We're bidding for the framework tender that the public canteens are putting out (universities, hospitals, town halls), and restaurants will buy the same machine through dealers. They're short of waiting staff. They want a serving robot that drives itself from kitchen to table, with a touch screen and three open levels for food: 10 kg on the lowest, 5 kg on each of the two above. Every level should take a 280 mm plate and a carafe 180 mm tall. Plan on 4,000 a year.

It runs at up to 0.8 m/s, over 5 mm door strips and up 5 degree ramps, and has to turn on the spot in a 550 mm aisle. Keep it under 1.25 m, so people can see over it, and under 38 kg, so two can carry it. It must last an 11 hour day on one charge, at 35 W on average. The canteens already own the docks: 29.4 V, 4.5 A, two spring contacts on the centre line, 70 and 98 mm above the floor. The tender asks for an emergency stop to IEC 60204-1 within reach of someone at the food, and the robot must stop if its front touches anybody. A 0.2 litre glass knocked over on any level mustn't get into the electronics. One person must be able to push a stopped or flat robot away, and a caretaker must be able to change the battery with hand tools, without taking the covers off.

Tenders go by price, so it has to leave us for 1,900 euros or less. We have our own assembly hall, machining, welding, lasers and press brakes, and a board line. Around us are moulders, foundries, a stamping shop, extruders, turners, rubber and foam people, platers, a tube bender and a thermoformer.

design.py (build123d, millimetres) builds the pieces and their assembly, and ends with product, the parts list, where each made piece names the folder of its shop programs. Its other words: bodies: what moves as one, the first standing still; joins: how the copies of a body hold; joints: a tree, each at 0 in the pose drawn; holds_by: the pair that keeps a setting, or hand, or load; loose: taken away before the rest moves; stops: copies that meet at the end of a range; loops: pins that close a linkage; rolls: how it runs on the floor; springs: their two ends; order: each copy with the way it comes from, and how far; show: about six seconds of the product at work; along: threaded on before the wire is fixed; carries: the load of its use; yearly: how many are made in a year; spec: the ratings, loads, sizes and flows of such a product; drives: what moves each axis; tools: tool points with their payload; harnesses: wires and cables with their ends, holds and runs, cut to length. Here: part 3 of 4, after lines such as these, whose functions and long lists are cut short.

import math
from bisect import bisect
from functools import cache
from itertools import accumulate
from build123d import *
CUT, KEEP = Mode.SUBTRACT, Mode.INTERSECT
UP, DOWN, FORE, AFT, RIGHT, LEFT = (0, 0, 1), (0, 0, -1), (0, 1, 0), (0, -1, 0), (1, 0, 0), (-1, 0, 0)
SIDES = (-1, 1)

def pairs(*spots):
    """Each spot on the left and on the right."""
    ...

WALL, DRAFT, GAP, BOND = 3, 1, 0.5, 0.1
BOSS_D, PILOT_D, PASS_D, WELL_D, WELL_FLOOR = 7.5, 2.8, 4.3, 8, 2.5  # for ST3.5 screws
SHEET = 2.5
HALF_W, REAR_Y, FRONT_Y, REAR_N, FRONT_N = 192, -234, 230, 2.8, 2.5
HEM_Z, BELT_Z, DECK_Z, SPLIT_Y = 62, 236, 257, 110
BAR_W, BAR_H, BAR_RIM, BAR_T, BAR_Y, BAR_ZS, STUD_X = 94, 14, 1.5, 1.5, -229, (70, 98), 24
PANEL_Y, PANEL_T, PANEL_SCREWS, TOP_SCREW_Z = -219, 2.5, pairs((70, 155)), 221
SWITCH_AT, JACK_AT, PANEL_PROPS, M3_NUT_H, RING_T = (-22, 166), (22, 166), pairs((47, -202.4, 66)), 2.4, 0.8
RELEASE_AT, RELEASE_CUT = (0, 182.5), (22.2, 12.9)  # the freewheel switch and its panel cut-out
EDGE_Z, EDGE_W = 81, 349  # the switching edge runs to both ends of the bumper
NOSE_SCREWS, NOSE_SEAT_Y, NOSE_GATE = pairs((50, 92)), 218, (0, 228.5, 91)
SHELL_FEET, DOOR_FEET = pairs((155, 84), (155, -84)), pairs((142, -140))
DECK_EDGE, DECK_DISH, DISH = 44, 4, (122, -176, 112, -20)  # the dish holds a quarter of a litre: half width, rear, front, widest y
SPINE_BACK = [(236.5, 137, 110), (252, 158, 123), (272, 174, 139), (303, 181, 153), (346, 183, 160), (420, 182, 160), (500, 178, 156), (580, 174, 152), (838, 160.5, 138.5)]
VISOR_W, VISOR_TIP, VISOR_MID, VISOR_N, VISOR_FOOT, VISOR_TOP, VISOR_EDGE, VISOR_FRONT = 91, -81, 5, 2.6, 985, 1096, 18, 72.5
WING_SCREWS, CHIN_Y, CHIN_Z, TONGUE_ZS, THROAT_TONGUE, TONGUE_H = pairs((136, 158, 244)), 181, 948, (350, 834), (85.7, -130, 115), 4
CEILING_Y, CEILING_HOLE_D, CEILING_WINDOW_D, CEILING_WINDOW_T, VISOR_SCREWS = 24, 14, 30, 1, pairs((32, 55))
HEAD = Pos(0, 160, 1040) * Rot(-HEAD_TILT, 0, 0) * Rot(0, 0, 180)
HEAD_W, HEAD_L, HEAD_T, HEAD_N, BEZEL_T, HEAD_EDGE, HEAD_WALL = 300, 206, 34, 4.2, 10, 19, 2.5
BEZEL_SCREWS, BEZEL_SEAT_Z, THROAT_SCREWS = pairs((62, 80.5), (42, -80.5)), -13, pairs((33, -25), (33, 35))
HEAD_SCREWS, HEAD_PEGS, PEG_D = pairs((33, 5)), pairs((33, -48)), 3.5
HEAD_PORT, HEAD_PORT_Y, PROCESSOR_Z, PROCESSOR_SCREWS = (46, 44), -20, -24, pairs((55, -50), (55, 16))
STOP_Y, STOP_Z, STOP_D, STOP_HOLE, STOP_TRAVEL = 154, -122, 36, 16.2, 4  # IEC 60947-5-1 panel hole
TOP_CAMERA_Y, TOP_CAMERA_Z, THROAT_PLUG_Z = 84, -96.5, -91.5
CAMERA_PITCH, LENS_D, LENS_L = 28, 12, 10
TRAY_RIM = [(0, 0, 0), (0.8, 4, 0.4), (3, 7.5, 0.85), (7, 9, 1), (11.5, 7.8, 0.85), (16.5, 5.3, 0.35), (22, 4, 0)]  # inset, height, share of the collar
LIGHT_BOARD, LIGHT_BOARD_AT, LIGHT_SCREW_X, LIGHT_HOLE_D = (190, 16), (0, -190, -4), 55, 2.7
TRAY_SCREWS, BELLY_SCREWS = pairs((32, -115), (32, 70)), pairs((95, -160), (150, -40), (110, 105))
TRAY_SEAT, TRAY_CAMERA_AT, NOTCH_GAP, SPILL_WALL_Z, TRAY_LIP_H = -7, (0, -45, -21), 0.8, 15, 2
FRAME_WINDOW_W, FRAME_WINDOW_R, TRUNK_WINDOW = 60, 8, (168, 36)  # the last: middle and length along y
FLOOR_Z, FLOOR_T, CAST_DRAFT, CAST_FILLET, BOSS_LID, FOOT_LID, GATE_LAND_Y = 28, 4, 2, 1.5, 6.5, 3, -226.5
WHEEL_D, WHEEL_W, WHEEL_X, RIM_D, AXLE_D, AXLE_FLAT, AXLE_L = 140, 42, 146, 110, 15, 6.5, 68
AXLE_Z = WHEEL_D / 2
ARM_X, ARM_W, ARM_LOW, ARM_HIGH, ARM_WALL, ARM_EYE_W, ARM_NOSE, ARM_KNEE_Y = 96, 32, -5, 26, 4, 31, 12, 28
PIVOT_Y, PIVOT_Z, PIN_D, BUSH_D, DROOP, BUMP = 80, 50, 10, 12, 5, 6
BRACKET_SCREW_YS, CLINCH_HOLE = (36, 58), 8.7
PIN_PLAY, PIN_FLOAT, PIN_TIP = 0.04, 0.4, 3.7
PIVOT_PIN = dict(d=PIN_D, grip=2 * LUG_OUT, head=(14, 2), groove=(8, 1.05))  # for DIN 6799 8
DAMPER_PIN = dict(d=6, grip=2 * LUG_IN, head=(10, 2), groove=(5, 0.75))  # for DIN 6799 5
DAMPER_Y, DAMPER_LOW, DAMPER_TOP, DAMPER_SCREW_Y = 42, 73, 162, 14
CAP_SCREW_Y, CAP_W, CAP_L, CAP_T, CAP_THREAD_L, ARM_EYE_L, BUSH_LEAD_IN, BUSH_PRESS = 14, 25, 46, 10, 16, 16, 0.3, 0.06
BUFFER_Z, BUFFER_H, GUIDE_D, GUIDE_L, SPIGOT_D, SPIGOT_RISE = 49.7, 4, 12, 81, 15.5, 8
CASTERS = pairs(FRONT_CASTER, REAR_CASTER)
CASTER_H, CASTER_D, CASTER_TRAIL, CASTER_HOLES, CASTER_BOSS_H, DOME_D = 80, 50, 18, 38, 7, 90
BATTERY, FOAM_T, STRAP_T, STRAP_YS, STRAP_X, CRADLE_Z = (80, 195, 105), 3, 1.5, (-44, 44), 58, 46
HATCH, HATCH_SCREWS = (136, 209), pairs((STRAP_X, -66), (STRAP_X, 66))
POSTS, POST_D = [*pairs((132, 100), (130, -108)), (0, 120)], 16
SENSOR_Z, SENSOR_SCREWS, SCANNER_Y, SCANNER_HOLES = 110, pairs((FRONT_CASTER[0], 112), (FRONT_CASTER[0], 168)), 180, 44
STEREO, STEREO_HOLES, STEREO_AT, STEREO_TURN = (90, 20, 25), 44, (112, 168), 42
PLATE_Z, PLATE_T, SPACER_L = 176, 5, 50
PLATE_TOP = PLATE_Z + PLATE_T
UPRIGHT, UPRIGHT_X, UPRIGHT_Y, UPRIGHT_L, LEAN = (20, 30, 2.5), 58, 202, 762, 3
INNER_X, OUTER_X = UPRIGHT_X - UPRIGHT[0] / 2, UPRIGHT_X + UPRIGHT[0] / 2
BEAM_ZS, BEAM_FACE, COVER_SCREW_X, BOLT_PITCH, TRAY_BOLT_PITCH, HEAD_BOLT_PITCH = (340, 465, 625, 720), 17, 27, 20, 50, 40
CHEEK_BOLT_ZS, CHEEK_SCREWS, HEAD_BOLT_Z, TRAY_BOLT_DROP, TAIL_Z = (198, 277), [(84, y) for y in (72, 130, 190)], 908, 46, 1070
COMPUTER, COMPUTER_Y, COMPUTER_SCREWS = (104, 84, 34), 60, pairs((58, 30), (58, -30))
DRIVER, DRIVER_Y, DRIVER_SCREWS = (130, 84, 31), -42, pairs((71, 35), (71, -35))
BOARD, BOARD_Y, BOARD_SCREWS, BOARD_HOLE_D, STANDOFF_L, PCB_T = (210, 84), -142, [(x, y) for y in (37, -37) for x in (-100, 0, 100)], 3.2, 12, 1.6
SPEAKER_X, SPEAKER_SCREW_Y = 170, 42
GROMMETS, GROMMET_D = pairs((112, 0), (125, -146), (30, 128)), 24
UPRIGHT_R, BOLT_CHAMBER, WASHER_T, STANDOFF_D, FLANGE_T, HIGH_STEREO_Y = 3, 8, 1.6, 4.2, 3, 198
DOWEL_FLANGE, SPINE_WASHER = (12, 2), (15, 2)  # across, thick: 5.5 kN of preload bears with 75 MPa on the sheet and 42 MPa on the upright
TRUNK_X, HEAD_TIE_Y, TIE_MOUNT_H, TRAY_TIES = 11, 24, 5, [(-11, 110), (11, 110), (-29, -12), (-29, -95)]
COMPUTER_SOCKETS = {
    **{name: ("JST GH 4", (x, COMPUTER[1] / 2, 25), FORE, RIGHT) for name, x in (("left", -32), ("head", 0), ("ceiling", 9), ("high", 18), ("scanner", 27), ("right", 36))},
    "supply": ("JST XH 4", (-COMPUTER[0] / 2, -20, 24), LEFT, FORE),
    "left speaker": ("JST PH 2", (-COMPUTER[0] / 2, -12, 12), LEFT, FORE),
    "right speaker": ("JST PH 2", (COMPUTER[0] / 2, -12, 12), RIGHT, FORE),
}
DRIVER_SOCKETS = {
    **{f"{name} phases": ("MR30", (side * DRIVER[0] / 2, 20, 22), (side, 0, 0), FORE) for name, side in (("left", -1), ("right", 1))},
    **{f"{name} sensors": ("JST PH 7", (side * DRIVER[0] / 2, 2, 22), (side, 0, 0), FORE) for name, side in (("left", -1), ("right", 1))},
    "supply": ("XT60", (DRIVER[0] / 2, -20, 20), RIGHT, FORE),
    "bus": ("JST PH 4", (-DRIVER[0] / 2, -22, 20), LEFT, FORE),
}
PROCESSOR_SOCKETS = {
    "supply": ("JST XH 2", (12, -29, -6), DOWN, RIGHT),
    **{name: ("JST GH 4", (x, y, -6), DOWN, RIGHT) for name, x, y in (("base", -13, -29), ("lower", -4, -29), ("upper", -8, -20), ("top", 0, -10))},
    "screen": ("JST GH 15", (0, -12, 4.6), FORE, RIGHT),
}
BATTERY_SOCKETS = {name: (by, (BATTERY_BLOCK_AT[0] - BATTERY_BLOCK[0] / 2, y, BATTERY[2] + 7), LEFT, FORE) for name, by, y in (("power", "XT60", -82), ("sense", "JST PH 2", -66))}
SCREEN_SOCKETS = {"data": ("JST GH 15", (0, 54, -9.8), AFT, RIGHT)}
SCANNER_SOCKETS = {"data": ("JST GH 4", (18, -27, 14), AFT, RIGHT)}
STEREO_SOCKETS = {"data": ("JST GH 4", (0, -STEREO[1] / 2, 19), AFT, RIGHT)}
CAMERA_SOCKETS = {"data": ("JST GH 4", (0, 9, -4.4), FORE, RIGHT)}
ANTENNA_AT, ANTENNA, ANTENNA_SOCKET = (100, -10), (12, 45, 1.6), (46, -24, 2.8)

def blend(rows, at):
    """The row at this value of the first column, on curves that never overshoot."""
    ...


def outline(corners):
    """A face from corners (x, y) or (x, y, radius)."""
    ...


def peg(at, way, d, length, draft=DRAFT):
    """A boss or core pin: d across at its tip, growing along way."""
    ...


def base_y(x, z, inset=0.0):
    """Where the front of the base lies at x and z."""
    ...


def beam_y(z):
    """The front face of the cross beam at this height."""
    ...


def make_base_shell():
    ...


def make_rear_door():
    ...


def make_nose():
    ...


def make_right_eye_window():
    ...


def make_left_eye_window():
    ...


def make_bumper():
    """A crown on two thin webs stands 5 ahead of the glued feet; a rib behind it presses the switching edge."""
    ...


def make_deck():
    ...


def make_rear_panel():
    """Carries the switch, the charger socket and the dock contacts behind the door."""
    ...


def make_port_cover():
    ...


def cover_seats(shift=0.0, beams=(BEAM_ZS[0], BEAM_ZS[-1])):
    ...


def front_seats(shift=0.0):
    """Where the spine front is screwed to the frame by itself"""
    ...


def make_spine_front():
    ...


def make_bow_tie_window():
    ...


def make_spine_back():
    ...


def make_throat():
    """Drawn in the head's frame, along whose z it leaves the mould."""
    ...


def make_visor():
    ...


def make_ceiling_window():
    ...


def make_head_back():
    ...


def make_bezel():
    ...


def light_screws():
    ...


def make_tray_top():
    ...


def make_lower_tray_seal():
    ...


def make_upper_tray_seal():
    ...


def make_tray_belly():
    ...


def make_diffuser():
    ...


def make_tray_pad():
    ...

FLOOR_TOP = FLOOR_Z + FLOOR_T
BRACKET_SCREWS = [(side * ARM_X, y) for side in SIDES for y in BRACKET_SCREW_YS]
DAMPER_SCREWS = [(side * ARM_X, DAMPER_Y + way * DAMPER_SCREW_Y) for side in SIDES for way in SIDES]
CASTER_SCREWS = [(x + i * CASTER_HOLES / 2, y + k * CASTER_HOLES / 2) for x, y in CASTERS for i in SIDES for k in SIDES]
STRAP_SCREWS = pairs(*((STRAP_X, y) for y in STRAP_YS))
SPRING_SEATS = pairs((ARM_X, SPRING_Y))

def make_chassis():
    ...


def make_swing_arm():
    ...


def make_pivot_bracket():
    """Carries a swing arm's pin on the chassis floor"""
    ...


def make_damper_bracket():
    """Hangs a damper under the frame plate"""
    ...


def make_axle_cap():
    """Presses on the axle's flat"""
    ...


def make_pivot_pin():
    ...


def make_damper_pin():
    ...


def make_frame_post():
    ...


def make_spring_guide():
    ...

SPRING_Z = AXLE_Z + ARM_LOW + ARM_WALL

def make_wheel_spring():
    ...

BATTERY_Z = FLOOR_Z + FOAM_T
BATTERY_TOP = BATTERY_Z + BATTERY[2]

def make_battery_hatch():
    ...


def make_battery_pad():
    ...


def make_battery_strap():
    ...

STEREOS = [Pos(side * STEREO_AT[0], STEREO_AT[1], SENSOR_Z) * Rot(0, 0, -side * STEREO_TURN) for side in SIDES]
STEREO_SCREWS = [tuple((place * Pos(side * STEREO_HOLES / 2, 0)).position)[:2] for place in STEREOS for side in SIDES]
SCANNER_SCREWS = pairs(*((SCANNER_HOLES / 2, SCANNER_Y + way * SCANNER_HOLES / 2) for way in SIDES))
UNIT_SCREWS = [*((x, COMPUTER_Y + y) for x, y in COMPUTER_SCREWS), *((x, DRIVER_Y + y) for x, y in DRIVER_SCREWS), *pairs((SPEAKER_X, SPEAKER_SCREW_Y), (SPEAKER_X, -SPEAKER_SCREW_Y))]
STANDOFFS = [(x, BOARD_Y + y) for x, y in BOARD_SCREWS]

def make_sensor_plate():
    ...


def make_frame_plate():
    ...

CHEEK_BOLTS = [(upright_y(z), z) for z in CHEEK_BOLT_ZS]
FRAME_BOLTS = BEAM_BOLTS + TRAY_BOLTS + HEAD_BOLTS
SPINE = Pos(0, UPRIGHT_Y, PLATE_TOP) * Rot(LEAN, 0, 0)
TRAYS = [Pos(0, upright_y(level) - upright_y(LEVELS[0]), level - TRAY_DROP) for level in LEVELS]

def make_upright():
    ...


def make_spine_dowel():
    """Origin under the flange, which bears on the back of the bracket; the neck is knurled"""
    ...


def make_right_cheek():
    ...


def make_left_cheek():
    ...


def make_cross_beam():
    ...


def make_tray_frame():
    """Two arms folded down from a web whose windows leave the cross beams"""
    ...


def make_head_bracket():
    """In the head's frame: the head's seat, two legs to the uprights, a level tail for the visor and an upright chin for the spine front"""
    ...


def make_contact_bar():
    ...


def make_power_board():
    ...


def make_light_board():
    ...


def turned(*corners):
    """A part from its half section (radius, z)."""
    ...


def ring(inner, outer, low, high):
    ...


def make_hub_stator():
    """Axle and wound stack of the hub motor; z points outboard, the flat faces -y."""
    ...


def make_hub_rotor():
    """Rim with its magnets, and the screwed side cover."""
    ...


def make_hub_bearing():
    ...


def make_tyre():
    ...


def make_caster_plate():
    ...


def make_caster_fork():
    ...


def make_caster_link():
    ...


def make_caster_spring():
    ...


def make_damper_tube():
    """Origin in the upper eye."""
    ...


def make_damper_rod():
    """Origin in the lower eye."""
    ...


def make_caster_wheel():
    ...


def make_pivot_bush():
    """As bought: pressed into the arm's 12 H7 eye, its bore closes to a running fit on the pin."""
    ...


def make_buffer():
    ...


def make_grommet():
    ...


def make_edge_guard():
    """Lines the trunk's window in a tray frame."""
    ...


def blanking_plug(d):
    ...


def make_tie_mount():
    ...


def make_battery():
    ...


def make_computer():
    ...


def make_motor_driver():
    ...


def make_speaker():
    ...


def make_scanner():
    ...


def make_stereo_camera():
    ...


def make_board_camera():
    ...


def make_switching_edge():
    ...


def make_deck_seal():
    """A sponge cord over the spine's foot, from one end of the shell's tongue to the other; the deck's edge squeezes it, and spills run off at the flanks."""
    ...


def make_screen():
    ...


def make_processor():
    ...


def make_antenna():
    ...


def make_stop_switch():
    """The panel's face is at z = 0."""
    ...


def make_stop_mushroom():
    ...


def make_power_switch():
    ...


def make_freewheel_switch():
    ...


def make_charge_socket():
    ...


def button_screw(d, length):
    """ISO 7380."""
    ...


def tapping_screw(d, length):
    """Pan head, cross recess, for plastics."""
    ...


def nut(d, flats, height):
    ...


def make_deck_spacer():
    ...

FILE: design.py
def e_clip(groove, outside, t):
    """DIN 6799."""
    with BuildPart() as clip:
        with BuildSketch():
            Circle(outside / 2)
            Circle(groove / 2, mode=CUT)
            add(outline([(0, -0.375 * groove), (outside, -0.5 * groove), (outside, 0.5 * groove), (0, 0.375 * groove)]), mode=CUT)
        extrude(amount=t)
    return clip.part


def make_clinch_nut():
    return turned((3, -0.9), (CLINCH_HOLE / 2, -0.9), (CLINCH_HOLE / 2, 0), (5.5, 0), (5.5, 4), (3, 4))


# Places


def toward(at, way, x=None):
    """A place whose z points along way."""
    return Plane(at, x_dir=x, z_dir=way).location


def heads(spots, z, way=UP):
    """Screws at these plan spots, their heads on the side that way points to."""
    return [toward((x, y, z), way) for x, y in spots]


def pin_places(pin, y, *heights, opening=DOWN):
    """A left and a right pin at each height, heads inboard, and their clips."""
    pins = [toward((side * (ARM_X - pin["grip"] / 2), y, z), (side, 0, 0), opening) for z in heights for side in SIDES]
    return pins, [at * Pos(0, 0, pin["grip"] + PIN_FLOAT + 0.02) for at in pins]


PIVOT_PINS, PIVOT_CLIPS = pin_places(PIVOT_PIN, PIVOT_Y, PIVOT_Z)
DAMPER_PINS, DAMPER_CLIPS = pin_places(DAMPER_PIN, DAMPER_Y, DAMPER_LOW, DAMPER_TOP, opening=AFT)
HANDS = ((1, "left", -1), (2, "right", 1))
SPINE_BRACKETS = [*(f"Cross beam-{k + 1}" for k in range(len(BEAM_ZS))), "Tray frame-1", "Tray frame-2", "Head bracket-1"]
FACE, NAPE = tuple(Plane(HEAD).z_dir), tuple(-Plane(HEAD).z_dir)
HUBS = [toward((side * WHEEL_X, 0, AXLE_Z), (side, 0, 0), (0, side, 0)) for side in SIDES]
COMPUTER_AT, DRIVER_AT, BOARD_AT = Pos(0, COMPUTER_Y, PLATE_TOP), Pos(0, DRIVER_Y, PLATE_TOP), Pos(0, BOARD_Y, PLATE_Z + STANDOFF_L)
SCANNER_AT, BATTERY_AT = Pos(0, SCANNER_Y, SENSOR_Z), Pos(0, 0, BATTERY_Z)
HIGH_STEREO = TRAYS[1] * Pos(0, HIGH_STEREO_Y, TRAY_SEAT)
LOAD_CAMERAS = [*(tray * Pos(TRAY_CAMERA_AT) * Pos(0, 0, -PCB_T) * Rot(0, 180, 0) for tray in TRAYS), HEAD * Pos(0, TOP_CAMERA_Y, TOP_CAMERA_Z) * Rot(180, 0, 0)]
CEILING_CAMERA = Pos(0, CEILING_Y, VISOR_TOP - LENS_L - 1.5)
PROCESSOR_AT = HEAD * Pos(0, 0, PROCESSOR_Z)
STOP_AT = HEAD * Pos(0, STOP_Y, STOP_Z) * Rot(180, 0, 0)
SWITCH, JACK, RELEASE = (toward((x, PANEL_Y, z), AFT, RIGHT) for x, z in (SWITCH_AT, JACK_AT, RELEASE_AT))
TIE_MOUNTS = {  # the piece that each sticks to, and its place
    **{f"{name} fore": ("Navigation computer-1", COMPUTER_AT * Pos(side * TRUNK_X, 20, COMPUTER[2])) for name, side in (("trunk", -1), ("bumper", 1))},
    **{f"{name} aft": ("Motor driver-1", DRIVER_AT * Pos(side * TRUNK_X, -5, DRIVER[2])) for name, side in (("trunk", -1), ("bumper", 1))},
    **{name: ("Frame plate-1", toward((x, y, PLATE_Z), DOWN, FORE)) for name, x, y in (("left motor", -72, 11), ("right motor", 72, 11), ("panel", -78, -152), ("battery", 60, -146))},
    "bars": ("Rear panel-1", toward((-38, PANEL_Y + PANEL_T, 131), FORE, RIGHT)),
}
# Each dowel of the spine: its flange's seat, the way it points, and the piece that it is pressed into
DOWELS = [
    *(((side * (OUTER_X + SHEET), *at), (-side, 0, 0), f"{hand.title()} cheek-1") for _, hand, side in HANDS for at in CHEEK_BOLTS),
    *(((side * (INNER_X - SHEET), *at), (side, 0, 0), SPINE_BRACKETS[k // 2]) for side in SIDES for k, at in enumerate(FRAME_BOLTS)),
]

if __name__ == "__main__":
    arm, cap, pin, bush, clip, buffer = make_swing_arm(), make_axle_cap(), make_pivot_pin(), make_pivot_bush(), e_clip(8, 16, 1), make_buffer()
    pivot_bracket, clinch_nut, damper_bracket = make_pivot_bracket(), make_clinch_nut(), make_damper_bracket()
    damper_tube, damper_rod, damper_pin, damper_clip = make_damper_tube(), make_damper_rod(), make_damper_pin(), e_clip(5, 11, 0.7)
    stator, rotor, bearing, tyre = make_hub_stator(), make_hub_rotor(), make_hub_bearing(), make_tyre()
    caster_plate, caster_fork, caster_link, caster_spring, caster_wheel = make_caster_plate(), make_caster_fork(), make_caster_link(), make_caster_spring(), make_caster_wheel()
    spring, guide, post, spacer, grommet, tie_mount = make_wheel_spring(), make_spring_guide(), make_frame_post(), make_deck_spacer(), make_grommet(), make_tie_mount()
    foam, strap, upright, beam, tray_frame, bar = make_battery_pad(), make_battery_strap(), make_upright(), make_cross_beam(), make_tray_frame(), make_contact_bar()
    tray_top, belly, diffuser, pad, light_board = make_tray_top(), make_tray_belly(), make_diffuser(), make_tray_pad(), make_light_board()
    stereo, camera, speaker = make_stereo_camera(), make_board_camera(), make_speaker()
    deck_plug, cover_plug, washer = blanking_plug(14), blanking_plug(10), ring(6.4, 12, 0, WASHER_T)
    m3x8, m4x8, m4x10, m5x8, m5x10, m5x20, m6x12, m6x16, m6x25 = (button_screw(*size) for size in ((3, 8), (4, 8), (4, 10), (5, 8), (5, 10), (5, 20), (6, 12), (6, 16), (6, 25)))
    st_small, st_short, st_long = tapping_screw(2.2, 6.5), tapping_screw(3.5, 9.5), tapping_screw(3.5, 13)
    m3_nut, standoff, stud = nut(3, 5.5, M3_NUT_H), ring(3, STANDOFF_D, 0, STANDOFF_L), peg((0, 0, 0), UP, 3, 20, 0)
    dowel, heavy_washer, edge_guard = make_spine_dowel(), ring(5.3, SPINE_WASHER[0], 0, SPINE_WASHER[1]), make_edge_guard()
    assembly = Compound(children=[
        Pos() * make_chassis(),  # Chassis-1
        *[Pos(at) * caster_plate for at in CASTERS],  # Caster plate
        *[Pos(at) * caster_fork for at in CASTERS],  # Caster fork
        *[Pos(at) * caster_link for at in CASTERS],  # Caster link
        *[Pos(x, y - CASTER_TRAIL) * caster_spring for x, y in CASTERS],  # Caster spring
        *[toward((x, y - CASTER_TRAIL, CASTER_D / 2), RIGHT) * caster_wheel for x, y in CASTERS],  # Caster wheel
        *[at * m5x10 for at in heads(CASTER_SCREWS, CASTER_H - SHEET, DOWN)],  # Caster screw
        *[Pos(side * ARM_X, PIVOT_Y, FLOOR_TOP) * pivot_bracket for side in SIDES],  # Pivot bracket
        *[at * clinch_nut for at in heads(BRACKET_SCREWS, FLOOR_TOP + SHEET)],  # Bracket nut
        *[at * m6x12 for at in heads(BRACKET_SCREWS, FLOOR_Z, DOWN)],  # Bracket screw
        *[Pos(side * ARM_X, 0, AXLE_Z) * arm for side in SIDES],  # Swing arm
        *[toward((side * ARM_X + hand * ARM_EYE_W / 2, PIVOT_Y, PIVOT_Z), (-hand, 0, 0)) * bush for side in SIDES for hand in SIDES],  # Pivot bush
        *[at * pin for at in PIVOT_PINS],  # Pivot pin
        *[at * clip for at in PIVOT_CLIPS],  # Pivot clip
        *[toward((side * ARM_X, DAMPER_Y, PLATE_Z), DOWN, RIGHT) * damper_bracket for side in SIDES],  # Damper bracket
        *[at * m5x8 for at in heads(DAMPER_SCREWS, PLATE_Z - SHEET, DOWN)],  # Damper screw
        *[Pos(side * ARM_X, DAMPER_Y, DAMPER_TOP) * damper_tube for side in SIDES],  # Damper tube
        *[Pos(side * ARM_X, DAMPER_Y, DAMPER_LOW) * damper_rod for side in SIDES],  # Damper rod
        *[at * damper_pin for at in DAMPER_PINS],  # Damper pin
        *[at * damper_clip for at in DAMPER_CLIPS],  # Damper clip
        *[hub * stator for hub in HUBS],  # Hub stator
        *[hub * rotor for hub in HUBS],  # Hub rotor
        *[hub * Pos(0, 0, z) * bearing for hub in HUBS for z in (-24, 10)],  # Hub bearing
        *[hub * tyre for hub in HUBS],  # Tyre
        *[Pos(side * ARM_X, 0, AXLE_Z - AXLE_FLAT - CAP_T) * cap for side in SIDES],  # Axle cap
        *[at * m6x25 for at in heads([(side * ARM_X, way * CAP_SCREW_Y) for side in SIDES for way in SIDES], AXLE_Z - AXLE_FLAT - CAP_T, DOWN)],  # Axle screw
        *[Pos(x, y, SPRING_Z) * spring for x, y in SPRING_SEATS],  # Wheel spring
        *[Pos(x, y, PLATE_Z - GUIDE_L) * guide for x, y in SPRING_SEATS],  # Spring guide
        *[at * m6x16 for at in heads(SPRING_SEATS, PLATE_TOP)],  # Guide screw
        *[at * buffer for at in heads(SPRING_SEATS, BUFFER_Z, DOWN) + heads(SPRING_SEATS, PLATE_Z - GUIDE_L)],  # Buffer
        *[Pos(0, 0, z) * foam for z in (FLOOR_Z, BATTERY_TOP)],  # Battery pad

        BATTERY_AT * make_battery(),  # Battery-1
        *[Pos(0, y) * strap for y in STRAP_YS],  # Battery strap
        *[at * m5x8 for at in heads(STRAP_SCREWS, CRADLE_Z + STRAP_T)],  # Strap screw
        Pos(0, 0, FLOOR_Z - SHEET) * make_battery_hatch(),  # Battery hatch-1
        *[at * m5x20 for at in heads(HATCH_SCREWS, FLOOR_Z - SHEET, DOWN)],  # Hatch screw
        Pos() * make_sensor_plate(),  # Sensor plate-1
        *[at * m5x10 for at in heads(SENSOR_SCREWS, SENSOR_Z)],  # Sensor plate screw
        SCANNER_AT * make_scanner(),  # Laser scanner-1
        *[at * stereo for at in (*STEREOS, HIGH_STEREO)],  # Stereo camera
        *[at * m3x8 for at in heads(SCANNER_SCREWS + STEREO_SCREWS, SENSOR_Z - SHEET, DOWN)],  # Sensor screw
        *[HIGH_STEREO * at * m3x8 for at in heads(pairs((STEREO_HOLES / 2, 0)), -SHEET, DOWN)],  # Sensor screw
        *[Pos(x, y, FLOOR_TOP) * post for x, y in POSTS],  # Frame post
        *[at * m6x16 for at in heads(POSTS, FLOOR_Z, DOWN) + heads(POSTS[4:], PLATE_TOP)],  # Post screw
        Pos() * make_frame_plate(),  # Frame plate-1
        *[Pos(x, y, PLATE_Z) * grommet for x, y in GROMMETS],  # Grommet
        *[Pos(x, y, PLATE_TOP) * spacer for x, y in POSTS[:4]],  # Deck spacer
        COMPUTER_AT * make_computer(),  # Navigation computer-1
        DRIVER_AT * make_motor_driver(),  # Motor driver-1
        *[Rot(0, 0, turn) * Pos(SPEAKER_X, 0, PLATE_TOP) * speaker for turn in (180, 0)],  # Speaker
        *[at * m4x8 for at in heads(UNIT_SCREWS, PLATE_TOP + FLANGE_T)],  # Unit screw
        *[at * tie_mount for _, at in TIE_MOUNTS.values()],  # Tie mount
        *[Pos(x, y, PLATE_Z) * standoff for x, y in STANDOFFS],  # Standoff
        BOARD_AT * make_power_board(),  # Power board-1
        *[BOARD_AT * at * m3x8 for at in heads(BOARD_SCREWS, PCB_T)],  # Board screw
        Pos() * make_rear_panel(),  # Rear panel-1
        *[toward((x, PANEL_Y, z), AFT) * m4x8 for x, z in PANEL_SCREWS],  # Panel screw
        *[toward((0, BAR_Y, z), AFT, RIGHT) * bar for z in BAR_ZS],  # Contact bar
        *[toward((side * STUD_X, BAR_Y - BAR_T, z), FORE) * stud for z in BAR_ZS for side in SIDES],  # Contact stud
        *[toward((side * STUD_X, PANEL_Y + PANEL_T, z), FORE) * m3_nut for z in BAR_ZS for side in SIDES],  # Contact nut
        *[toward((-STUD_X, PANEL_Y + PANEL_T + M3_NUT_H + RING_T, z), FORE) * m3_nut for z in BAR_ZS],  # Terminal nut
        SWITCH * make_power_switch(),  # Power switch-1
        RELEASE * make_freewheel_switch(),  # Freewheel switch-1
        JACK * make_charge_socket(),  # Charge socket-1
        JACK * Pos(0, 0, -PANEL_T - 4) * nut(8, 13, 4),  # Socket nut-1
        Pos() * make_left_cheek(),  # Left cheek-1
        Pos() * make_right_cheek(),  # Right cheek-1
        *[at * m5x8 for at in heads(pairs(*CHEEK_SCREWS), PLATE_TOP + SHEET)],  # Cheek screw
        *[Pos(side * UPRIGHT_X, 0) * SPINE * upright for side in SIDES],  # Upright
        *[Pos(0, beam_y(z), z) * beam for z in BEAM_ZS],  # Cross beam
        *[tray * tray_frame for tray in TRAYS],  # Tray frame
        *[tray * Pos(0, TRUNK_WINDOW[0], TRAY_SEAT) * edge_guard for tray in TRAYS],  # Edge guard
        HEAD * make_head_bracket(),  # Head bracket-1
        *[toward(at, way) * dowel for at, way, _ in DOWELS],  # Spine dowel
        *[toward(at, way) * Pos(0, 0, SHEET + UPRIGHT[0]) * heavy_washer for at, way, _ in DOWELS],  # Spine washer
        *[toward(at, way) * Pos(0, 0, SHEET + UPRIGHT[0] + SPINE_WASHER[1]) * m5x20 for at, way, _ in DOWELS],  # Spine bolt
        Pos() * make_base_shell(),  # Base shell-1
        Pos() * make_rear_door(),  # Rear door-1
        *[at * st_long for at in heads(SHELL_FEET + DOOR_FEET, HEM_Z - FOOT_LID, DOWN)],  # Shell screw
        toward((0, REAR_Y + 1.3, TOP_SCREW_Z), AFT) * st_short,  # Rear screw-1
        Pos() * make_port_cover(),  # Port cover-1
        Pos() * make_nose(),  # Nose-1
        *[toward((x, NOSE_SEAT_Y + WELL_FLOOR, z), FORE) * m4x10 for x, z in NOSE_SCREWS],  # Nose screw
        Pos() * make_left_eye_window(),  # Left eye window-1
        Pos() * make_right_eye_window(),  # Right eye window-1
        Pos() * make_switching_edge(),  # Switching edge-1
        Pos() * make_bumper(),  # Bumper-1
        Pos() * make_deck(),  # Deck-1
        *[at * washer for at in heads(POSTS[:4], PLATE_TOP + SPACER_L + WALL)],  # Deck washer
        *[at * m6x12 for at in heads(POSTS[:4], PLATE_TOP + SPACER_L + WALL + WASHER_T)],  # Deck screw
        *[at * deck_plug for at in heads(POSTS[:4], DECK_Z + DECK_DISH)],  # Deck plug
        Pos() * make_spine_front(),  # Spine front-1
        Pos() * make_bow_tie_window(),  # Bow tie window-1
        *[toward(at, AFT) * st_long for at in front_seats(-SHEET)],  # Front screw
        Pos() * make_spine_back(),  # Spine back-1
        *[toward(at, AFT) * st_long for at in cover_seats(-SHEET - WELL_FLOOR)],  # Cover screw
        *[toward((x, y - WELL_FLOOR, z), AFT) * st_long for x, y, z in WING_SCREWS],  # Cover screw
        Pos() * make_deck_seal(),  # Deck seal-1
        *[toward((x, blend(SPINE_BACK, z)[1] + GAP, z), AFT) * cover_plug for x, _, z in cover_seats()],  # Cover plug
        HEAD * make_throat(),  # Throat-1
        STOP_AT * make_stop_switch(),  # Stop switch-1
        STOP_AT * make_stop_mushroom(),  # Stop button-1
        STOP_AT * Pos(0, 0, -WALL - 4) * nut(16, 19, 4),  # Stop nut-1
        Pos() * make_visor(),  # Visor-1
        *[at * st_short for at in heads(VISOR_SCREWS, TAIL_Z - SHEET, DOWN)],  # Visor screw
        Pos(0, CEILING_Y, VISOR_TOP - CEILING_WINDOW_T) * make_ceiling_window(),  # Ceiling window-1
        CEILING_CAMERA * camera,  # Ceiling camera-1
        *[at * camera for at in LOAD_CAMERAS],  # Load camera
        *[place * at * st_small for place in LOAD_CAMERAS[:2] for at in heads(pairs((CAMERA_PITCH / 2, 0)), 0)],  # Camera screw
        *[place * at * st_small for place in (LOAD_CAMERAS[2], CEILING_CAMERA) for at in heads(pairs((CAMERA_PITCH / 2, 0)), -PCB_T, DOWN)],  # Camera screw
        HEAD * make_head_back(),  # Head back-1
        *[HEAD * at * st_short for at in heads(HEAD_SCREWS, -HEAD_T - SHEET, DOWN)],  # Head screw
        *[HEAD * at * st_long for at in heads(THROAT_SCREWS, -HEAD_T - SHEET - WELL_FLOOR, DOWN)],  # Throat screw
        *[HEAD * at * cover_plug for at in heads(THROAT_SCREWS, THROAT_PLUG_Z, DOWN)],  # Cover plug
        PROCESSOR_AT * make_processor(),  # Screen processor-1
        *[PROCESSOR_AT * at * st_short for at in heads(PROCESSOR_SCREWS, PCB_T)],  # Processor screw
        HEAD * Pos(*ANTENNA_AT, HEAD_WALL - HEAD_T) * make_antenna(),  # Antenna-1
        HEAD * make_bezel(),  # Bezel-1
        *[HEAD * at * st_short for at in heads(BEZEL_SCREWS, BEZEL_SEAT_Z - WELL_FLOOR, DOWN)],  # Bezel screw
        HEAD * make_screen(),  # Touch screen-1
        *[tray * tray_top for tray in TRAYS],  # Tray top
        TRAYS[0] * make_lower_tray_seal(),  # Lower tray seal-1
        TRAYS[1] * make_upper_tray_seal(),  # Upper tray seal-1
        *[tray * at * st_short for tray in TRAYS for at in heads(TRAY_SCREWS, TRAY_SEAT - SHEET, DOWN)],  # Tray screw
        *[tray * Pos(LIGHT_BOARD_AT) * Rot(0, 180, 0) * light_board for tray in TRAYS],  # Light board
        *[tray * toward((x, y, z - PCB_T), DOWN) * st_small for tray in TRAYS for x, y, z in light_screws()],  # Light screw
        *[tray * belly for tray in TRAYS],  # Tray belly
        *[tray * diffuser for tray in TRAYS],  # Diffuser
        *[tray * at * st_short for tray in TRAYS for at in heads(BELLY_SCREWS, TRAY_SEAT - WELL_FLOOR, DOWN)],  # Belly screw
        *[tray * Pos(0, 0, TRAY_RIM[-1][1]) * pad for tray in TRAYS],  # Tray pad
    ])


# Wiring
#
# Rails
#   BAT, +24V    battery, 25.9 V, behind its own fuse and the board's 20 A fuse; charged at 29.4 V, 4.5 A from the dock bars or the socket through ideal diodes,
#                a charge switch, a shunt and a 6.3 A fuse, which lose 0.8 W in all. The charger's own voltage closes that switch, so a robot that is off or flat
#                charges under the pack's protection board; a running controller reads the pack's thermistor and can end a charge
#   DRIVE        +24V through two 30 A relays in series, to the motor driver: 11.5 A with both motors at 150 W, 19 A for the seconds of peak torque. Behind the first relay,
#                a transistor in the second stop loop precharges the driver through 22 ohm and a 0.2 A resettable fuse; DRIVE is measured at each start, which shows a welded contact
#   +24V_ON      +24V through a 3 A time-lag fuse and the power switch, to the converters: 1.6 A. The controller shuts them down on a low pack (0.6 mA); the switch or a charger wakes them
#   +12V         first converter, 1.6 A: the navigation computer, which feeds scanner, stereo cameras and ceiling camera with USB 5 V, and the speakers
#   +12V_HEAD    second converter, 1.4 A: the screen processor, which feeds the screen and the three load cameras; also 5 V and 3.3 V for the board's controller
#   +12V_AUX     +12V_HEAD behind a 1 A fuse: stop loops, relay coils and tray lights
# Drives and inputs
#   Hub motors   one channel of the motor driver each, 6.5 A rated and 15 A peak, with Hall sensors and encoder: "Left motor", "Right motor". They brake electrically:
#                by the driver, and until that is ready by relays whose rest contacts short the windings, so that the laden robot only creeps down a 5 degree ramp, at 0.15 m/s.
#                The freewheel switch under the port cover opens that short without any power, to wheel the robot away: "Freewheel". The robot doesn't set off while it is open
#   Stop button  two closed contacts: "Stop lead", "Trunk". Either takes away the driver's ENABLE, so that it brakes at once, and starts a comparator's timer, which after 0.9 s
#                drops one of the two drive relays and both brake relays, whatever the software does (IEC 60204-1 stop category 1)
#   Bumper       input of the board's controller, which pulls ENABLE down on a touch or a broken lead: "Bumper"
#   Scanner and cameras: a USB cable each, alone or in "Spine data"


def point_on(place, at):
    return [round(v, 2) for v in (place * Pos(at)).position]


def way_on(place, way):
    return [round(v, 4) for v in (place * Pos(way)).position - place.position]


def end(copy, place, by, at, out, row, **more):
    """A plug or terminal on a bought unit, from the unit's own frame."""
    return {"on": copy, "by": by, "at": point_on(place, at), "out": way_on(place, out), "row": way_on(place, row), **more}


def board_end(ref, board="Power board-1", **more):
    return {"board": board, "ref": ref, **more}


def computer_end(name):
    return end("Navigation computer-1", COMPUTER_AT, *COMPUTER_SOCKETS[name], keyed="labelled, and by length")


def driver_end(name):
    return end("Motor driver-1", DRIVER_AT, *DRIVER_SOCKETS[name])


def processor_end(name):
    return end("Screen processor-1", PROCESSOR_AT, *PROCESSOR_SOCKETS[name], keyed="labelled")


def tie(copy, place, at, along):
    return {"tie": copy, "at": point_on(place, at), "along": way_on(place, along)}


def mount_tie(name, d):
    """A tie round a bundle d across, on a tie mount."""
    return tie(f"Tie mount-{list(TIE_MOUNTS).index(name) + 1}", TIE_MOUNTS[name][1], (0, 0, TIE_MOUNT_H + d / 2), FORE)


def spine_ties(side, d):
    """Up one side of the spine: on each cross beam and under the head."""
    beams = {f"beam {k}": tie(f"Cross beam-{k}", Pos(0, beam_y(z), z), (side * TRUNK_X, -SHEET - d / 2, 0), UP) for k, z in enumerate(BEAM_ZS, 1)}
    return {**beams, "nape": tie("Head bracket-1", HEAD, (-side * TRUNK_X, HEAD_TIE_Y, -HEAD_T - SHEET - USB_D / 2 - 0.2), FORE)}


def tray_tie(k, which):
    return tie(f"Tray frame-{k}", TRAYS[k - 1], (*TRAY_TIES[which], TRAY_SEAT - SHEET - USB_D / 2 - 0.2), AFT)


def breakout(at, along):
    return {"at": list(at), "along": list(along)}


def wires(first, second, size, amps, *cores, start=1, pins=None):
    """Pin to pin, from pin start of the first end or from the pins named; cores: net and colour."""
    return [[core.split()[0], f"{first}.{pins[k] if pins else start + k}", f"{second}.{k + 1}", f"{size} {core.split()[1]}", amps] for k, core in enumerate(cores)]


def usb(first, second, amps=0.4):
    return {"kind": "USB cable", "d": USB_D, "from": first, "to": second, "amps": amps}


def lead(name, after, first, second, *via, cover=None, **more):
    """A harness without branches, from end a to end b."""
    run = ["a", *via, "b"]
    return {"name": name, "after": after, "ends": {"a": first, "b": second}, "runs": [{"via": run, "cover": cover} if cover else run], **more}


def motor_harness(k, hand, side):
    phases = ("U yellow", "V green", "W blue")
    return {
        "name": f"{hand.title()} motor", "after": "Unit screw-1",
        "ends": {"motor": end(f"Hub stator-{k}", HUBS[k - 1], "lead", (0, 0, -AXLE_L), DOWN, RIGHT, pitch=0.6), "phases": driver_end(f"{hand} phases"), "sensors": driver_end(f"{hand} sensors"),
                 "brake": board_end(f"J{8 + k}", keyed="by length")},
        "holds": {"plate": mount_tie(f"{hand} motor", 7), "fork": breakout((side * 106, -22, 208), (-side * 0.6, -0.8, 0))},
        "runs": [{"via": ["motor", 135, [side * 52, 2, 95], [side * 46, 9, 148], "plate", 95, [side * 112, 3, 178], [side * 117, -6, 198], "fork"], "cover": "sleeve"}, ["fork", 35, "phases"], ["fork", 50, "sensors"],
                 ["fork", 120, [side * 110, -55, 222], [side * 90, -95, 226], "brake"]],
        "wires": [*wires("motor", "phases", "AWG18 silicone", 6.5, *phases), *wires("phases", "brake", "AWG20 silicone", 3, *(f"{core[0]}>{hand.upper()}_{core}" for core in phases)),
                  *wires("motor", "sensors", "AWG28 silicone", 0.05, "+5V red", "GND black", "HALL_U yellow", "HALL_V green", "HALL_W blue", "ENC_A white", "ENC_B grey", start=4)],
    }


USB_D = 3
STOP_CORES, STOP_PLUG = ("STOP_A violet", "+12V_AUX orange", "+12V_AUX orange", "STOP_B grey"), (-58, 70, 1042)
SCREEN_SIGNALS = [*(f"{pair}_{pole}" for pair in ("LVDS0", "LVDS1", "LVDS2", "LVDS3", "CLOCK", "TOUCH") for pole in "PN"), "DIM"]
HARNESSES = [
    *(motor_harness(*hand) for hand in HANDS),
    lead("Driver supply", "Unit screw-1", board_end("J2", keyed="sockets on the board"), driver_end("supply"), 125, [100, -116, 234], [108, -88, 208], [98, -66, 201],
         wires=wires("a", "b", "2.5 mm2 silicone", 11.5, "GND black", "DRIVE red")),
    lead("Driver bus", "Unit screw-1", board_end("J5"), driver_end("bus"), 85, [-102, -102, 210], [-92, -72, 202], cover="twisted",
         wires=wires("a", "b", "AWG26", 0.05, "CANH yellow", "CANL green", "GND black", "ENABLE white")),
    *(lead(f"{hand.title()} speaker", "Unit screw-1", end(f"Speaker-{k}", Pos(0, 0, PLATE_TOP), "lead", (side * (SPEAKER_X - 10), 26, 12), (-side, 0, 0), FORE), computer_end(f"{hand} speaker"), 115, [side * 105, 40, 188], cover="twisted",
           wires=wires("a", "b", "AWG24", 1.1, "SPK_P red", "SPK_N black")) for k, hand, side in HANDS),
    lead("Scanner", "Unit screw-1", end("Laser scanner-1", SCANNER_AT, *SCANNER_SOCKETS["data"]), computer_end("scanner"), 110, [24, 128, 146], [26, 125, 180], cables=[usb("b", "a")]),
    *(lead(f"{hand.title()} camera", "Unit screw-1", end(f"Stereo camera-{k}", STEREOS[k - 1], *STEREO_SOCKETS["data"]), computer_end(hand), 150, [side * 65, 130, 134], [side * 35, 127, 178], cables=[usb("b", "a")])
      for k, hand, side in HANDS),
    {
        "name": "Rear panel", "after": "Socket nut-1",
        "ends": {
            "board": board_end("J3", after="Panel screw-1"),
            **{name: end(f"Contact stud-{k}", Pos(), "ring M3", (-STUD_X, PANEL_Y + PANEL_T + M3_NUT_H, z), (-0.8, 0, 0.6), FORE) for name, k, z in zip(("minus", "plus"), (1, 3), BAR_ZS)},
            **{name: end("Power switch-1", SWITCH, "spade 4.8", (x, 0, -11), DOWN, FORE) for name, x in (("in", -3.5), ("out", 3.5))},
            "socket": end("Charge socket-1", JACK, "solder", (0, 0, -13), DOWN, RIGHT, pitch=4),
        },
        "holds": {"plate": {**mount_tie("panel", 7), "after": "Panel screw-1"}, "bars": mount_tie("bars", 4), "fork": breakout((-30, -166, 162), (-0.8, 0.6, 0))},
        "runs": [{"via": ["board", 140, [-108, -158, 230], [-128, -149, 204], [-124, -147, 178], "plate", 52, "fork"], "cover": "ties"},
                 ["fork", 36, "in"], ["fork", 38, "out"], ["fork", 75, [8, -180, 164], "socket"], ["fork", 75, [-30, -190, 150], "bars"], ["bars", 28, "plus"], ["bars", 68, [-52, -213, 98], "minus"]],
        "wires": [["GND", "board.1", "minus.1", "AWG18 silicone black", 4.5], ["GND", "board.2", "socket.2", "AWG18 silicone black", 4.5], ["KEY", "board.3", "in.1", "AWG20 silicone orange", 1.6],
                  ["DOCK", "board.4", "plus.1", "AWG18 silicone red", 4.5], ["JACK", "board.5", "socket.1", "AWG18 silicone red", 4.5], ["+24V_ON", "board.6", "out.1", "AWG20 silicone brown", 1.6]],
    },
    lead("Freewheel", "Socket nut-1", board_end("J11", after="Panel screw-1"), end("Freewheel switch-1", RELEASE, "solder", (0, 1, -13.5), FORE, RIGHT, pitch=2.6), 70, [13, -190, 228], [4, -202, 220],
         wires=wires("a", "b", "AWG22 silicone", 3, *(f"{hand.upper()}_{core}" for _, hand, _ in HANDS for core in ("REST_W blue", "V green", "REST_U yellow", "V green")), pins=(1, 5, 2, 6, 3, 7, 4, 8))),
    {
        "name": "Trunk", "after": "Cheek screw-1",
        "ends": {
            "rails": board_end("J4"), "spine": board_end("J6"), "computer": computer_end("supply"), "head": processor_end("supply"),
            **{f"light{k}": board_end("J1", f"Light board-{k}") for k in (1, 2)},
            "stop": {"by": "JST SM 4", "at": STOP_PLUG, "out": FORE, "row": RIGHT, "mates": "Stop lead.b", "after": "@throat"},
        },
        "holds": {
            "aft": mount_tie("trunk aft", 5.5), "fore": mount_tie("trunk fore", 5), **spine_ties(-1, 5),
            **{f"{name} {k}": tray_tie(k, which) for k in (1, 2) for name, which in (("root", 0), ("middle", 2), ("tip", 3))},
            "neck": breakout((-TRUNK_X, 150, 935), UP),
        },
        "runs": [{"via": ["rails", 142, [-55, -122, 222], [-20, -80, 221], "aft", 135, [-40, 2, 218], [-74, 26, 208], "computer"], "cover": "twisted"}, ["spine", 75, [-11, -96, 217], "aft"],
                 {"via": ["aft", 130, "fore", 200, [-11, 160, 240], [-11, 200, 295], "beam 1", 127, "beam 2", 168, [-11, 179, 566], "beam 3", 97, "beam 4", 223, [-13, 160, 825], "neck"], "cover": "braid"},
                 *([f"beam {2 * k}", 175 - 12 * k, point_on(tray, (-20, 170, -30)), f"root {k}", 126, f"middle {k}", 86, point_on(tray, (-35, -45, -11.5)), f"tip {k}", 108, point_on(tray, (2, -145, -14)), f"light{k}"] for k, tray in enumerate(TRAYS, 1)),
                 ["neck", 90, [-24, 132, 966], "head"], ["neck", 115, [-18, 124, 980], [-14, 128, 1010], "nape", 70, "stop"]],
        "wires": [*wires("rails", "computer", "AWG22", 1.6, "+12V red", "GND black"), ["CANH", "rails.3", "computer.3", "AWG26 yellow", 0.05], ["CANL", "rails.4", "computer.4", "AWG26 green", 0.05],
                  *wires("spine", "head", "AWG22", 0.8, "+12V_HEAD red", "GND black"), *wires("spine", "stop", "AWG24", 0.01, *STOP_CORES, pins=(3, 7, 8, 5)),
                  *(wire for k in (1, 2) for wire in wires("spine", f"light{k}", "AWG26", 0.15, "+12V_AUX>+12V orange", f"LIGHT{k}>GND blue", start=7 + 2 * k))],
    },
    lead("Stop lead", "Stop nut-1", end("Stop switch-1", STOP_AT, "solder", (0, 0, -20), DOWN, RIGHT, pitch=3.5), {"by": "JST SM 4", "at": STOP_PLUG, "out": AFT, "row": RIGHT, "mates": "Trunk.stop", "after": "@throat"},
         115, [-12, -5, 1080], [-50, 20, 1055], wires=wires("a", "b", "AWG24", 0.01, *STOP_CORES)),
    {
        "name": "Spine data", "after": "Cheek screw-1",
        "ends": {
            **{name: computer_end(name) for name in ("head", "ceiling", "high")}, **{name: processor_end(name) for name in ("base", "lower", "upper")},
            **{f"camera{k}": end(f"Load camera-{k}", LOAD_CAMERAS[k - 1], *CAMERA_SOCKETS["data"]) for k in (1, 2)},
            "stereo": end("Stereo camera-3", HIGH_STEREO, *STEREO_SOCKETS["data"]), "upward": end("Ceiling camera-1", CEILING_CAMERA, *CAMERA_SOCKETS["data"]),
        },
        "holds": {
            **spine_ties(1, 8), **{f"root {k}": tray_tie(k, 1) for k in (1, 2)},
            "foot": breakout((9, 165, 228), (0, 0.75, 0.66)), "fork": breakout((18, 158, 880), UP), "neck": breakout((TRUNK_X, 150, 925), UP),
        },
        "runs": [*([name, 70, "foot"] for name in ("head", "ceiling", "high")),
                 {"via": ["foot", 130, "beam 1", 127, "beam 2", 168, [11, 178, 566], "beam 3", 97, "beam 4", 170, [20, 163, 820], "fork", 48, "neck"], "cover": "ties"},
                 *([f"camera{k}", 160, point_on(tray, (28, 40, -20)), f"root {k}", length, point_on(tray, (13, 160, -9)), joins] for k, tray, length, joins in zip((1, 2), TRAYS, (128, 120), ("beam 3", "fork"))),
                 ["beam 4", 144, [2, 154, 815], "stereo"], ["neck", 90, [22, 136, 968], "base"], ["neck", 90, [2, 134, 968], "lower"], ["neck", 100, [9, 127, 974], "upper"],
                 ["neck", 125, [20, 124, 975], [17, 126, 1008], "nape", 126, [34, 84, 1034], [30, 58, 1040], [6, 56, 1066], "upward"]],
        "cables": [{"kind": "two-pair screened Ethernet cable", "d": USB_D, "from": "head", "to": "base"}, usb("ceiling", "upward", 0.2), usb("high", "stereo"), usb("lower", "camera1", 0.1), usb("upper", "camera2", 0.1)],
    },
    lead("Bumper", "Nose screw-1", end("Switching edge-1", Pos(), "lead", (0, base_y(0, EDGE_Z, -BOND), EDGE_Z), AFT, RIGHT), board_end("J7"),
         280, [0, 175, 84], [14, 142, 100], [30, 136, 140], [30, 133, 180], [27, 122, 222], "fore", 130, "aft", 75, [11, -96, 215], cover="twisted",
         holds={"fore": mount_tie("bumper fore", 2.4), "aft": mount_tie("bumper aft", 2.4)}, wires=wires("a", "b", "AWG26", 0.01, "EDGE white", "GND black")),
    {  # The loop behind the pack lets it down through its hatch, to be unplugged outside
        "name": "Battery", "after": "Unit screw-1",
        "ends": {**{name: end("Battery-1", BATTERY_AT, *socket) for name, socket in BATTERY_SOCKETS.items()}, "board": board_end("J1", keyed="pins on the board"), "thermistor": board_end("J8", keyed="by length")},
        "holds": {"plate": mount_tie("battery", 7), "pack": breakout((-42, -88, 146), (-0.7, -0.7, 0)), "fork": breakout((127, -150, 200), UP)},
        "runs": [["power", 38, "pack"], ["sense", 58, "pack"], {"via": ["pack", 175, [-56, -118, 144], [-22, -142, 142], [20, -146, 156], "plate", 92, [118, -146, 172], "fork"], "cover": "braid"},
                 ["fork", 62, [114, -158, 232], "board"], ["fork", 62, [116, -146, 218], "thermistor"]],
        "wires": [*wires("power", "board", "2.5 mm2 silicone", 13, "GND black", "BAT red"), *wires("sense", "thermistor", "AWG26 silicone", 0.01, "THERM white", "GND black")],
    },
    lead("Top camera", "Head screw-1", end("Load camera-3", LOAD_CAMERAS[2], *CAMERA_SOCKETS["data"]), processor_end("top"), 135, [-14, 72, 1010], [-12, 108, 988], cables=[usb("b", "a", 0.1)]),
    lead("Antenna", "Processor screw-1", end("Antenna-1", HEAD * Pos(*ANTENNA_AT, HEAD_WALL - HEAD_T), "lead", (-ANTENNA[0] / 2, 0, 1), LEFT, FORE),
         end("Screen processor-1", PROCESSOR_AT, "U.FL", ANTENNA_SOCKET, UP, FORE, exit=way_on(HEAD, RIGHT)), 55, cables=[{"kind": "coax", "d": 1.13, "from": "a", "to": "b"}]),
    lead("Screen", "Processor screw-1", processor_end("screen"), end("Touch screen-1", HEAD, *SCREEN_SOCKETS["data"]), 85, point_on(HEAD, (24, 22, -15)), cover="twisted",
         wires=[*wires("a", "b", "AWG30", 0.35, "+12V_HEAD red", "GND black"),
                *([net, f"a.{pin}", f"b.{pin}", "AWG30 white" if net.endswith("N") else "AWG30 blue", 0.01] for pin, net in enumerate(SCREEN_SIGNALS, 3))]),
]


# Product


def made(names, material, finish, **more):
    return {name: {"folder": name.lower().replace(" ", "_"), "material": material, "finish": finish, **more} for name in names.split(", ")}


def bought(names, what, finish=None, grams=None, **more):
    return {name: {"bought": what, **({"finish": finish} if finish else {}), **({"grams": grams} if grams else {}), **more} for name in names.split(", ")}


def threads(spots, way, d, pitch, length, male=False):
    return [{"male": male, "d": d, "pitch": pitch, "from": list(at), "to": list(Vector(at) + Vector(way) * length)} for at in spots]


def copies(name, first, last):
    return [f"{name}-{k}" for k in range(first, last + 1)]


def share(name, k, each):
    """The copies that belong to the k-th of several like assemblies."""
    return copies(name, (k - 1) * each + 1, k * each)


def put(what, way=None, travel=40):
    return {"put": [what] if isinstance(what, str) else what, **({"from": list(way), "travel": travel} if way else {})}


def group(name, *steps):
    return {"group": name, "steps": list(steps)}


def caster(k):
    return put([f"Caster {part}-{k}" for part in ("plate", "fork", "link", "spring", "wheel")], DOWN, 70), put(share("Caster screw", k, 4), DOWN, 95)


def suspension(k, hand, side):
    """Arm, bracket and damper are pinned together on the bench, and screwed to the floor as one."""
    inboard = (-side, 0, 0)
    return (
        group(f"{hand} bracket", put(f"Pivot bracket-{k}"), put(share("Bracket nut", k, 2), UP)),
        group(f"{hand} swing arm", put(f"Swing arm-{k}"), put(f"Pivot bush-{2 * k - 1}", LEFT), put(f"Pivot bush-{2 * k}", RIGHT), put(f"@{hand} bracket", DOWN), put(f"Pivot pin-{k}", inboard, 50), put(f"Pivot clip-{k}", UP, 50),
              put([f"Damper tube-{k}", f"Damper rod-{k}"], UP), put(f"Damper pin-{k}", inboard, 45), put(f"Damper clip-{k}", FORE, 60)),
        put(f"@{hand} swing arm", UP, 100), put(share("Bracket screw", k, 2), DOWN),
    )


def at_dowels(name, side, *pieces):
    """The dowels of these pieces that point to one side, or their washers or bolts."""
    return [f"{name}-{k}" for k, (_, way, on) in enumerate(DOWELS, 1) if on in pieces and way[0] == side]


def dowelled(piece):
    return group(f"dowelled {piece}", put(piece), *(put(names, (-side, 0, 0), 15) for side in SIDES if (names := at_dowels("Spine dowel", side, piece))))


WHITE, BLACK, SMOKE, ZINC = "#f1f0ea plastic", "#17171b plastic", "#0c0c10 plastic", "zinc steel"
HUB_MOTOR = "5.5 inch brushless hub motor wheel 24 V 150 W, 3.5 N m, with Hall sensors and 4096-count encoder"
CASTER = "50 mm shock-absorbing swivel plate castor 40 kg, polyurethane spring 35 N/mm with 20 N preload, 5 mm travel"
DAMPER = "oil damper 16 mm, 20 mm stroke, 6 mm eyes, 1500 N s/m"
STOP = "16 mm emergency stop switch, latching, twist to release, 2 NC 30 V 3 A"
TRAY_SEALS = {1: "Lower tray seal-1", 2: "Upper tray seal-1"}
BOLTING = ("Spine washer", "Spine bolt")
CORNERS = ((1, "front left"), (2, "front right"), (3, "rear left"), (4, "rear right"))

PIECES = {
    **made("Chassis", "aluminium A380", "black paint"),
    **made("Swing arm", "aluminium A380", "aluminium"),
    **made("Frame plate, Axle cap", "mild steel S235", ZINC),
    **made("Sensor plate, Left cheek, Right cheek, Cross beam, Tray frame, Head bracket, Pivot bracket, Damper bracket, Battery strap, Battery hatch", "steel DC01", ZINC),
    **made("Upright", "aluminium 6063-T6", "aluminium"),
    **made("Frame post, Spring guide", "aluminium 6061-T6", "aluminium"),
    **made("Pivot pin, Damper pin", "stainless steel 304", "stainless steel"),
    **made("Spine dowel", "bolt steel 23MnB4", ZINC),
    **made("Wheel spring", "spring steel", "blackened steel"),
    **made("Battery pad", "foam", "dark grey foam"),
    **made("Contact bar", "brass C260", "nickel"),
    **made("Base shell, Rear door, Nose, Spine front", "ABS V0", WHITE),  # the covers round the battery and the power board are flame-retardant
    **made("Deck, Spine back, Rear panel", "ABS V0", BLACK),
    **made("Visor, Head back, Bezel, Tray belly", "ABS", WHITE),
    **made("Throat, Tray top", "ABS", BLACK),
    **made("Left eye window, Right eye window, Bow tie window", "acrylic", SMOKE),
    **made("Ceiling window", "acrylic", SMOKE),
    **made("Diffuser", "PC", "#8fdcff plastic"),
    **made("Bumper", "rubber EPDM", "#f1f0ea rubber"),
    **made("Lower tray seal, Upper tray seal", "rubber EPDM", "black rubber"),
    **made("Port cover", "silicone", "black rubber"),
    **made("Tray pad", "silicone", "#2b2a2e rubber"),
    **made("Power board", "FR4", "green"),
    **made("Light board", "FR4", "white"),
    **bought("Hub stator", HUB_MOTOR, "steel", 1350),
    **bought("Hub rotor", HUB_MOTOR, "aluminium", 1000),
    **bought("Hub bearing", HUB_MOTOR, "steel", 30),
    **bought("Tyre", HUB_MOTOR, "black rubber", 290, material="rubber"),
    **bought("Caster plate", CASTER, ZINC, 80),
    **bought("Caster fork", CASTER, ZINC, 70),
    **bought("Caster link", CASTER, ZINC, 45),
    **bought("Caster spring", CASTER, "#d9a520 rubber", 3, material="TPU"),
    **bought("Caster wheel", CASTER, "dark grey plastic", 60),
    **bought("Pivot bush", "flanged plain bush 10 x 12 x 6", "dark grey plastic", 1, material="acetal (POM)"),
    **bought("Damper tube", DAMPER, "aluminium", 30),
    **bought("Damper rod", DAMPER, "steel", 20),
    **bought("Pivot clip", "DIN6799 8"),
    **bought("Damper clip", "DIN6799 5"),
    **bought("Bracket nut", "CLINCH M6"),
    **bought("Buffer", "FOOT 12x4"),
    **bought("Grommet", "rubber grommet 20 x 24 x 5", "black rubber", 2, material="rubber"),
    **bought("Edge guard", "rubber edge strip for 2.5 mm sheet, 180 long", "black rubber", 2, material="rubber"),
    **bought("Deck seal", "self-adhesive closed-cell EPDM foam cord 4 x 390", "black foam", 2, material="foam"),
    **bought("Deck plug", "ribbed silicone blanking plug 14", "black rubber", 1, material="silicone"),
    **bought("Cover plug", "ribbed silicone blanking plug 10", "black rubber", 0.3, material="silicone"),
    **bought("Tie mount", "self-adhesive cable tie mount 19 x 19", "white plastic", 1, material="PA6"),
    **bought("Battery", "lithium-ion battery pack 7S8P 25.9 V 20.8 Ah with protection board (voltage, current and temperature), 25 A fuse, thermistor and sockets", "#2458b8 plastic", 3400),

    **bought("Motor driver", "two-channel hub motor driver 24 V, 15 A a channel, CAN, enable input", "dark grey paint", 450),
    **bought("Navigation computer", "fanless navigation computer 12 V 10 W with inertial unit, CAN and audio amplifier", "aluminium", 480),
    **bought("Screen processor", "Android processor module 12 V 4 W, 2 GB, 16 GB, 2.4 GHz radio", "#1c5a34 plastic", 85),
    **bought("Touch screen", "10.1 inch touch display 1280 x 800 with cover glass, 4 W", SMOKE, 420, material="glass"),
    **bought("Antenna", "self-adhesive 2.4 GHz antenna with U.FL lead", "black plastic", 2),
    **bought("Speaker", "boxed speaker 4 ohm 5 W", "black plastic", 70),
    **bought("Laser scanner", "laser scanner (lidar) 20 m, 5 V 2 W", "black plastic", 170, threads=threads([(x, y - SCANNER_Y, 0) for x, y in SCANNER_SCREWS], UP, 3, 0.5, 7)),
    **bought("Stereo camera", "stereo depth camera 120 deg, USB 5 V 2 W", "dark grey paint", 75, threads=threads(pairs((STEREO_HOLES / 2, 0, 0)), UP, 3, 0.5, 7)),
    **bought("Load camera", "fisheye camera module 170 deg, USB 5 V 0.5 W", "black plastic", 10),
    **bought("Ceiling camera", "infrared camera module 120 deg, USB 5 V 1 W", "black plastic", 10),
    **bought("Switching edge", "self-adhesive ribbon switch (safety edge) 24 V with 8k2 end resistor", "black rubber", 26, material="rubber"),
    **bought("Stop switch", STOP, "black plastic", 14, threads=threads([(0, 0, 0)], DOWN, 16, 1, 10, True)),
    **bought("Stop button", STOP, "#c81e32 plastic", 9),
    **bought("Stop nut", "panel nut M16x1", "black plastic", 2, threads=threads([(0, 0, 0)], UP, 16, 1, 4)),
    **bought("Power switch", "SWITCH rocker"),
    **bought("Freewheel switch", "snap-in miniature rocker switch, four-pole on-off, 30 V 5 A", "#c81e32 plastic", 9),
    **bought("Charge socket", "JACK 5.5x2.1"),
    **bought("Socket nut", "ISO4035 M8x1"),
    **bought("Deck spacer", "hexagon spacer M6 x 50, male and female", ZINC, 55, threads=threads([(0, 0, 0)], DOWN, 6, 1, 15, True) + threads([(0, 0, SPACER_L)], DOWN, 6, 1, 15)),
    **bought("Standoff", "STANDOFF M3x12"),
    **bought("Contact stud", "STUD M3x20"),
    **bought("Contact nut, Terminal nut", "ISO4032 M3"),
    **bought("Spine washer", "heavy washer DIN 7349 5.3 x 15 x 2", ZINC, 2.4),
    **bought("Sensor screw, Board screw", "ISO7380 M3x8"),
    **bought("Unit screw, Panel screw", "ISO7380 M4x8"),
    **bought("Nose screw", "ISO7380 M4x10"),
    **bought("Strap screw, Cheek screw, Damper screw", "ISO7380 M5x8"),
    **bought("Caster screw, Sensor plate screw", "ISO7380 M5x10"),
    **bought("Hatch screw, Spine bolt", "ISO7380 M5x20"),
    **bought("Deck washer", "ISO7089 M6"),
    **bought("Deck screw, Bracket screw", "ISO7380 M6x12"),
    **bought("Guide screw, Post screw", "ISO7380 M6x16"),
    **bought("Axle screw", "ISO7380 M6x25"),
    **bought("Camera screw, Light screw", "TAPPING 2.2x6.5"),
    **bought("Rear screw, Visor screw, Head screw, Processor screw, Bezel screw, Tray screw, Belly screw", "TAPPING 3.5x9.5"),
    **bought("Shell screw, Front screw, Cover screw, Throat screw", "TAPPING 3.5x13", "blackened steel"),
}

ORDER = [
    put("Chassis-1"),
    *(step for k, _ in CORNERS for step in caster(k)),
    put(copies("Buffer", 1, 2), UP, 70),
    *(step for hand in HANDS for step in suspension(*hand)),
    put(copies("Battery strap", 1, 2), UP, 110), put(copies("Strap screw", 1, 4), UP, 110),
    group("sensors", put("Sensor plate-1"), put(["Laser scanner-1", *copies("Stereo camera", 1, 2)], UP), put(copies("Sensor screw", 1, 8), DOWN)),
    put("@sensors", UP, 70), put(copies("Sensor plate screw", 1, 4), UP, 80),
    put(copies("Frame post", 1, 5), UP, 150), put(copies("Post screw", 1, 5), DOWN, 50),
    put(copies("Wheel spring", 1, 2), UP, 120),
    group("frame", put("Frame plate-1"), put(copies("Standoff", 1, len(STANDOFFS)), DOWN, 50), put(copies("Grommet", 1, len(GROMMETS)), UP), put(copies("Spring guide", 1, 2), DOWN),
          put(copies("Guide screw", 1, 2), UP), put([*copies("Buffer", 3, 4), *copies("Tie mount", 5, 8), *copies("Damper bracket", 1, 2)], DOWN), put(copies("Damper screw", 1, 4), DOWN)),
    put("@frame", UP, 110), put(["Post screw-6", *copies("Deck spacer", 1, 4)], UP),
    *(put(f"Damper pin-{k + 2}", (-side, 0, 0), 45) for k, _, side in HANDS), put(copies("Damper clip", 3, 4), FORE, 30),
    *(step for k in (1, 2) for step in (
        put([f"Hub stator-{k}", f"Hub rotor-{k}", *share("Hub bearing", k, 2), f"Tyre-{k}"], DOWN, 150), put(f"Axle cap-{k}", DOWN, 70), put(share("Axle screw", k, 2), DOWN, 80))),
    put(["Navigation computer-1", "Motor driver-1", *copies("Speaker", 1, 2), "Power board-1"], UP, 60),
    put([*copies("Unit screw", 1, len(UNIT_SCREWS)), *copies("Board screw", 1, len(STANDOFFS)), *copies("Tie mount", 1, 4)], UP, 60),
    *(group(f"contact {k}", put(f"Contact bar-{k}"), put(share("Contact stud", k, 2), AFT)) for k in (1, 2)),
    group("panel", put("Rear panel-1"), put("@contact 1", AFT), put("@contact 2", AFT), put(["Power switch-1", "Freewheel switch-1", "Charge socket-1"], AFT), put([*copies("Contact nut", 1, 4), "Socket nut-1", "Tie mount-9"], FORE),
          put(copies("Terminal nut", 1, 2), FORE)),
    put("@panel", AFT), put(copies("Panel screw", 1, 2), AFT),
    *map(dowelled, [*SPINE_BRACKETS, "Left cheek-1", "Right cheek-1"]),
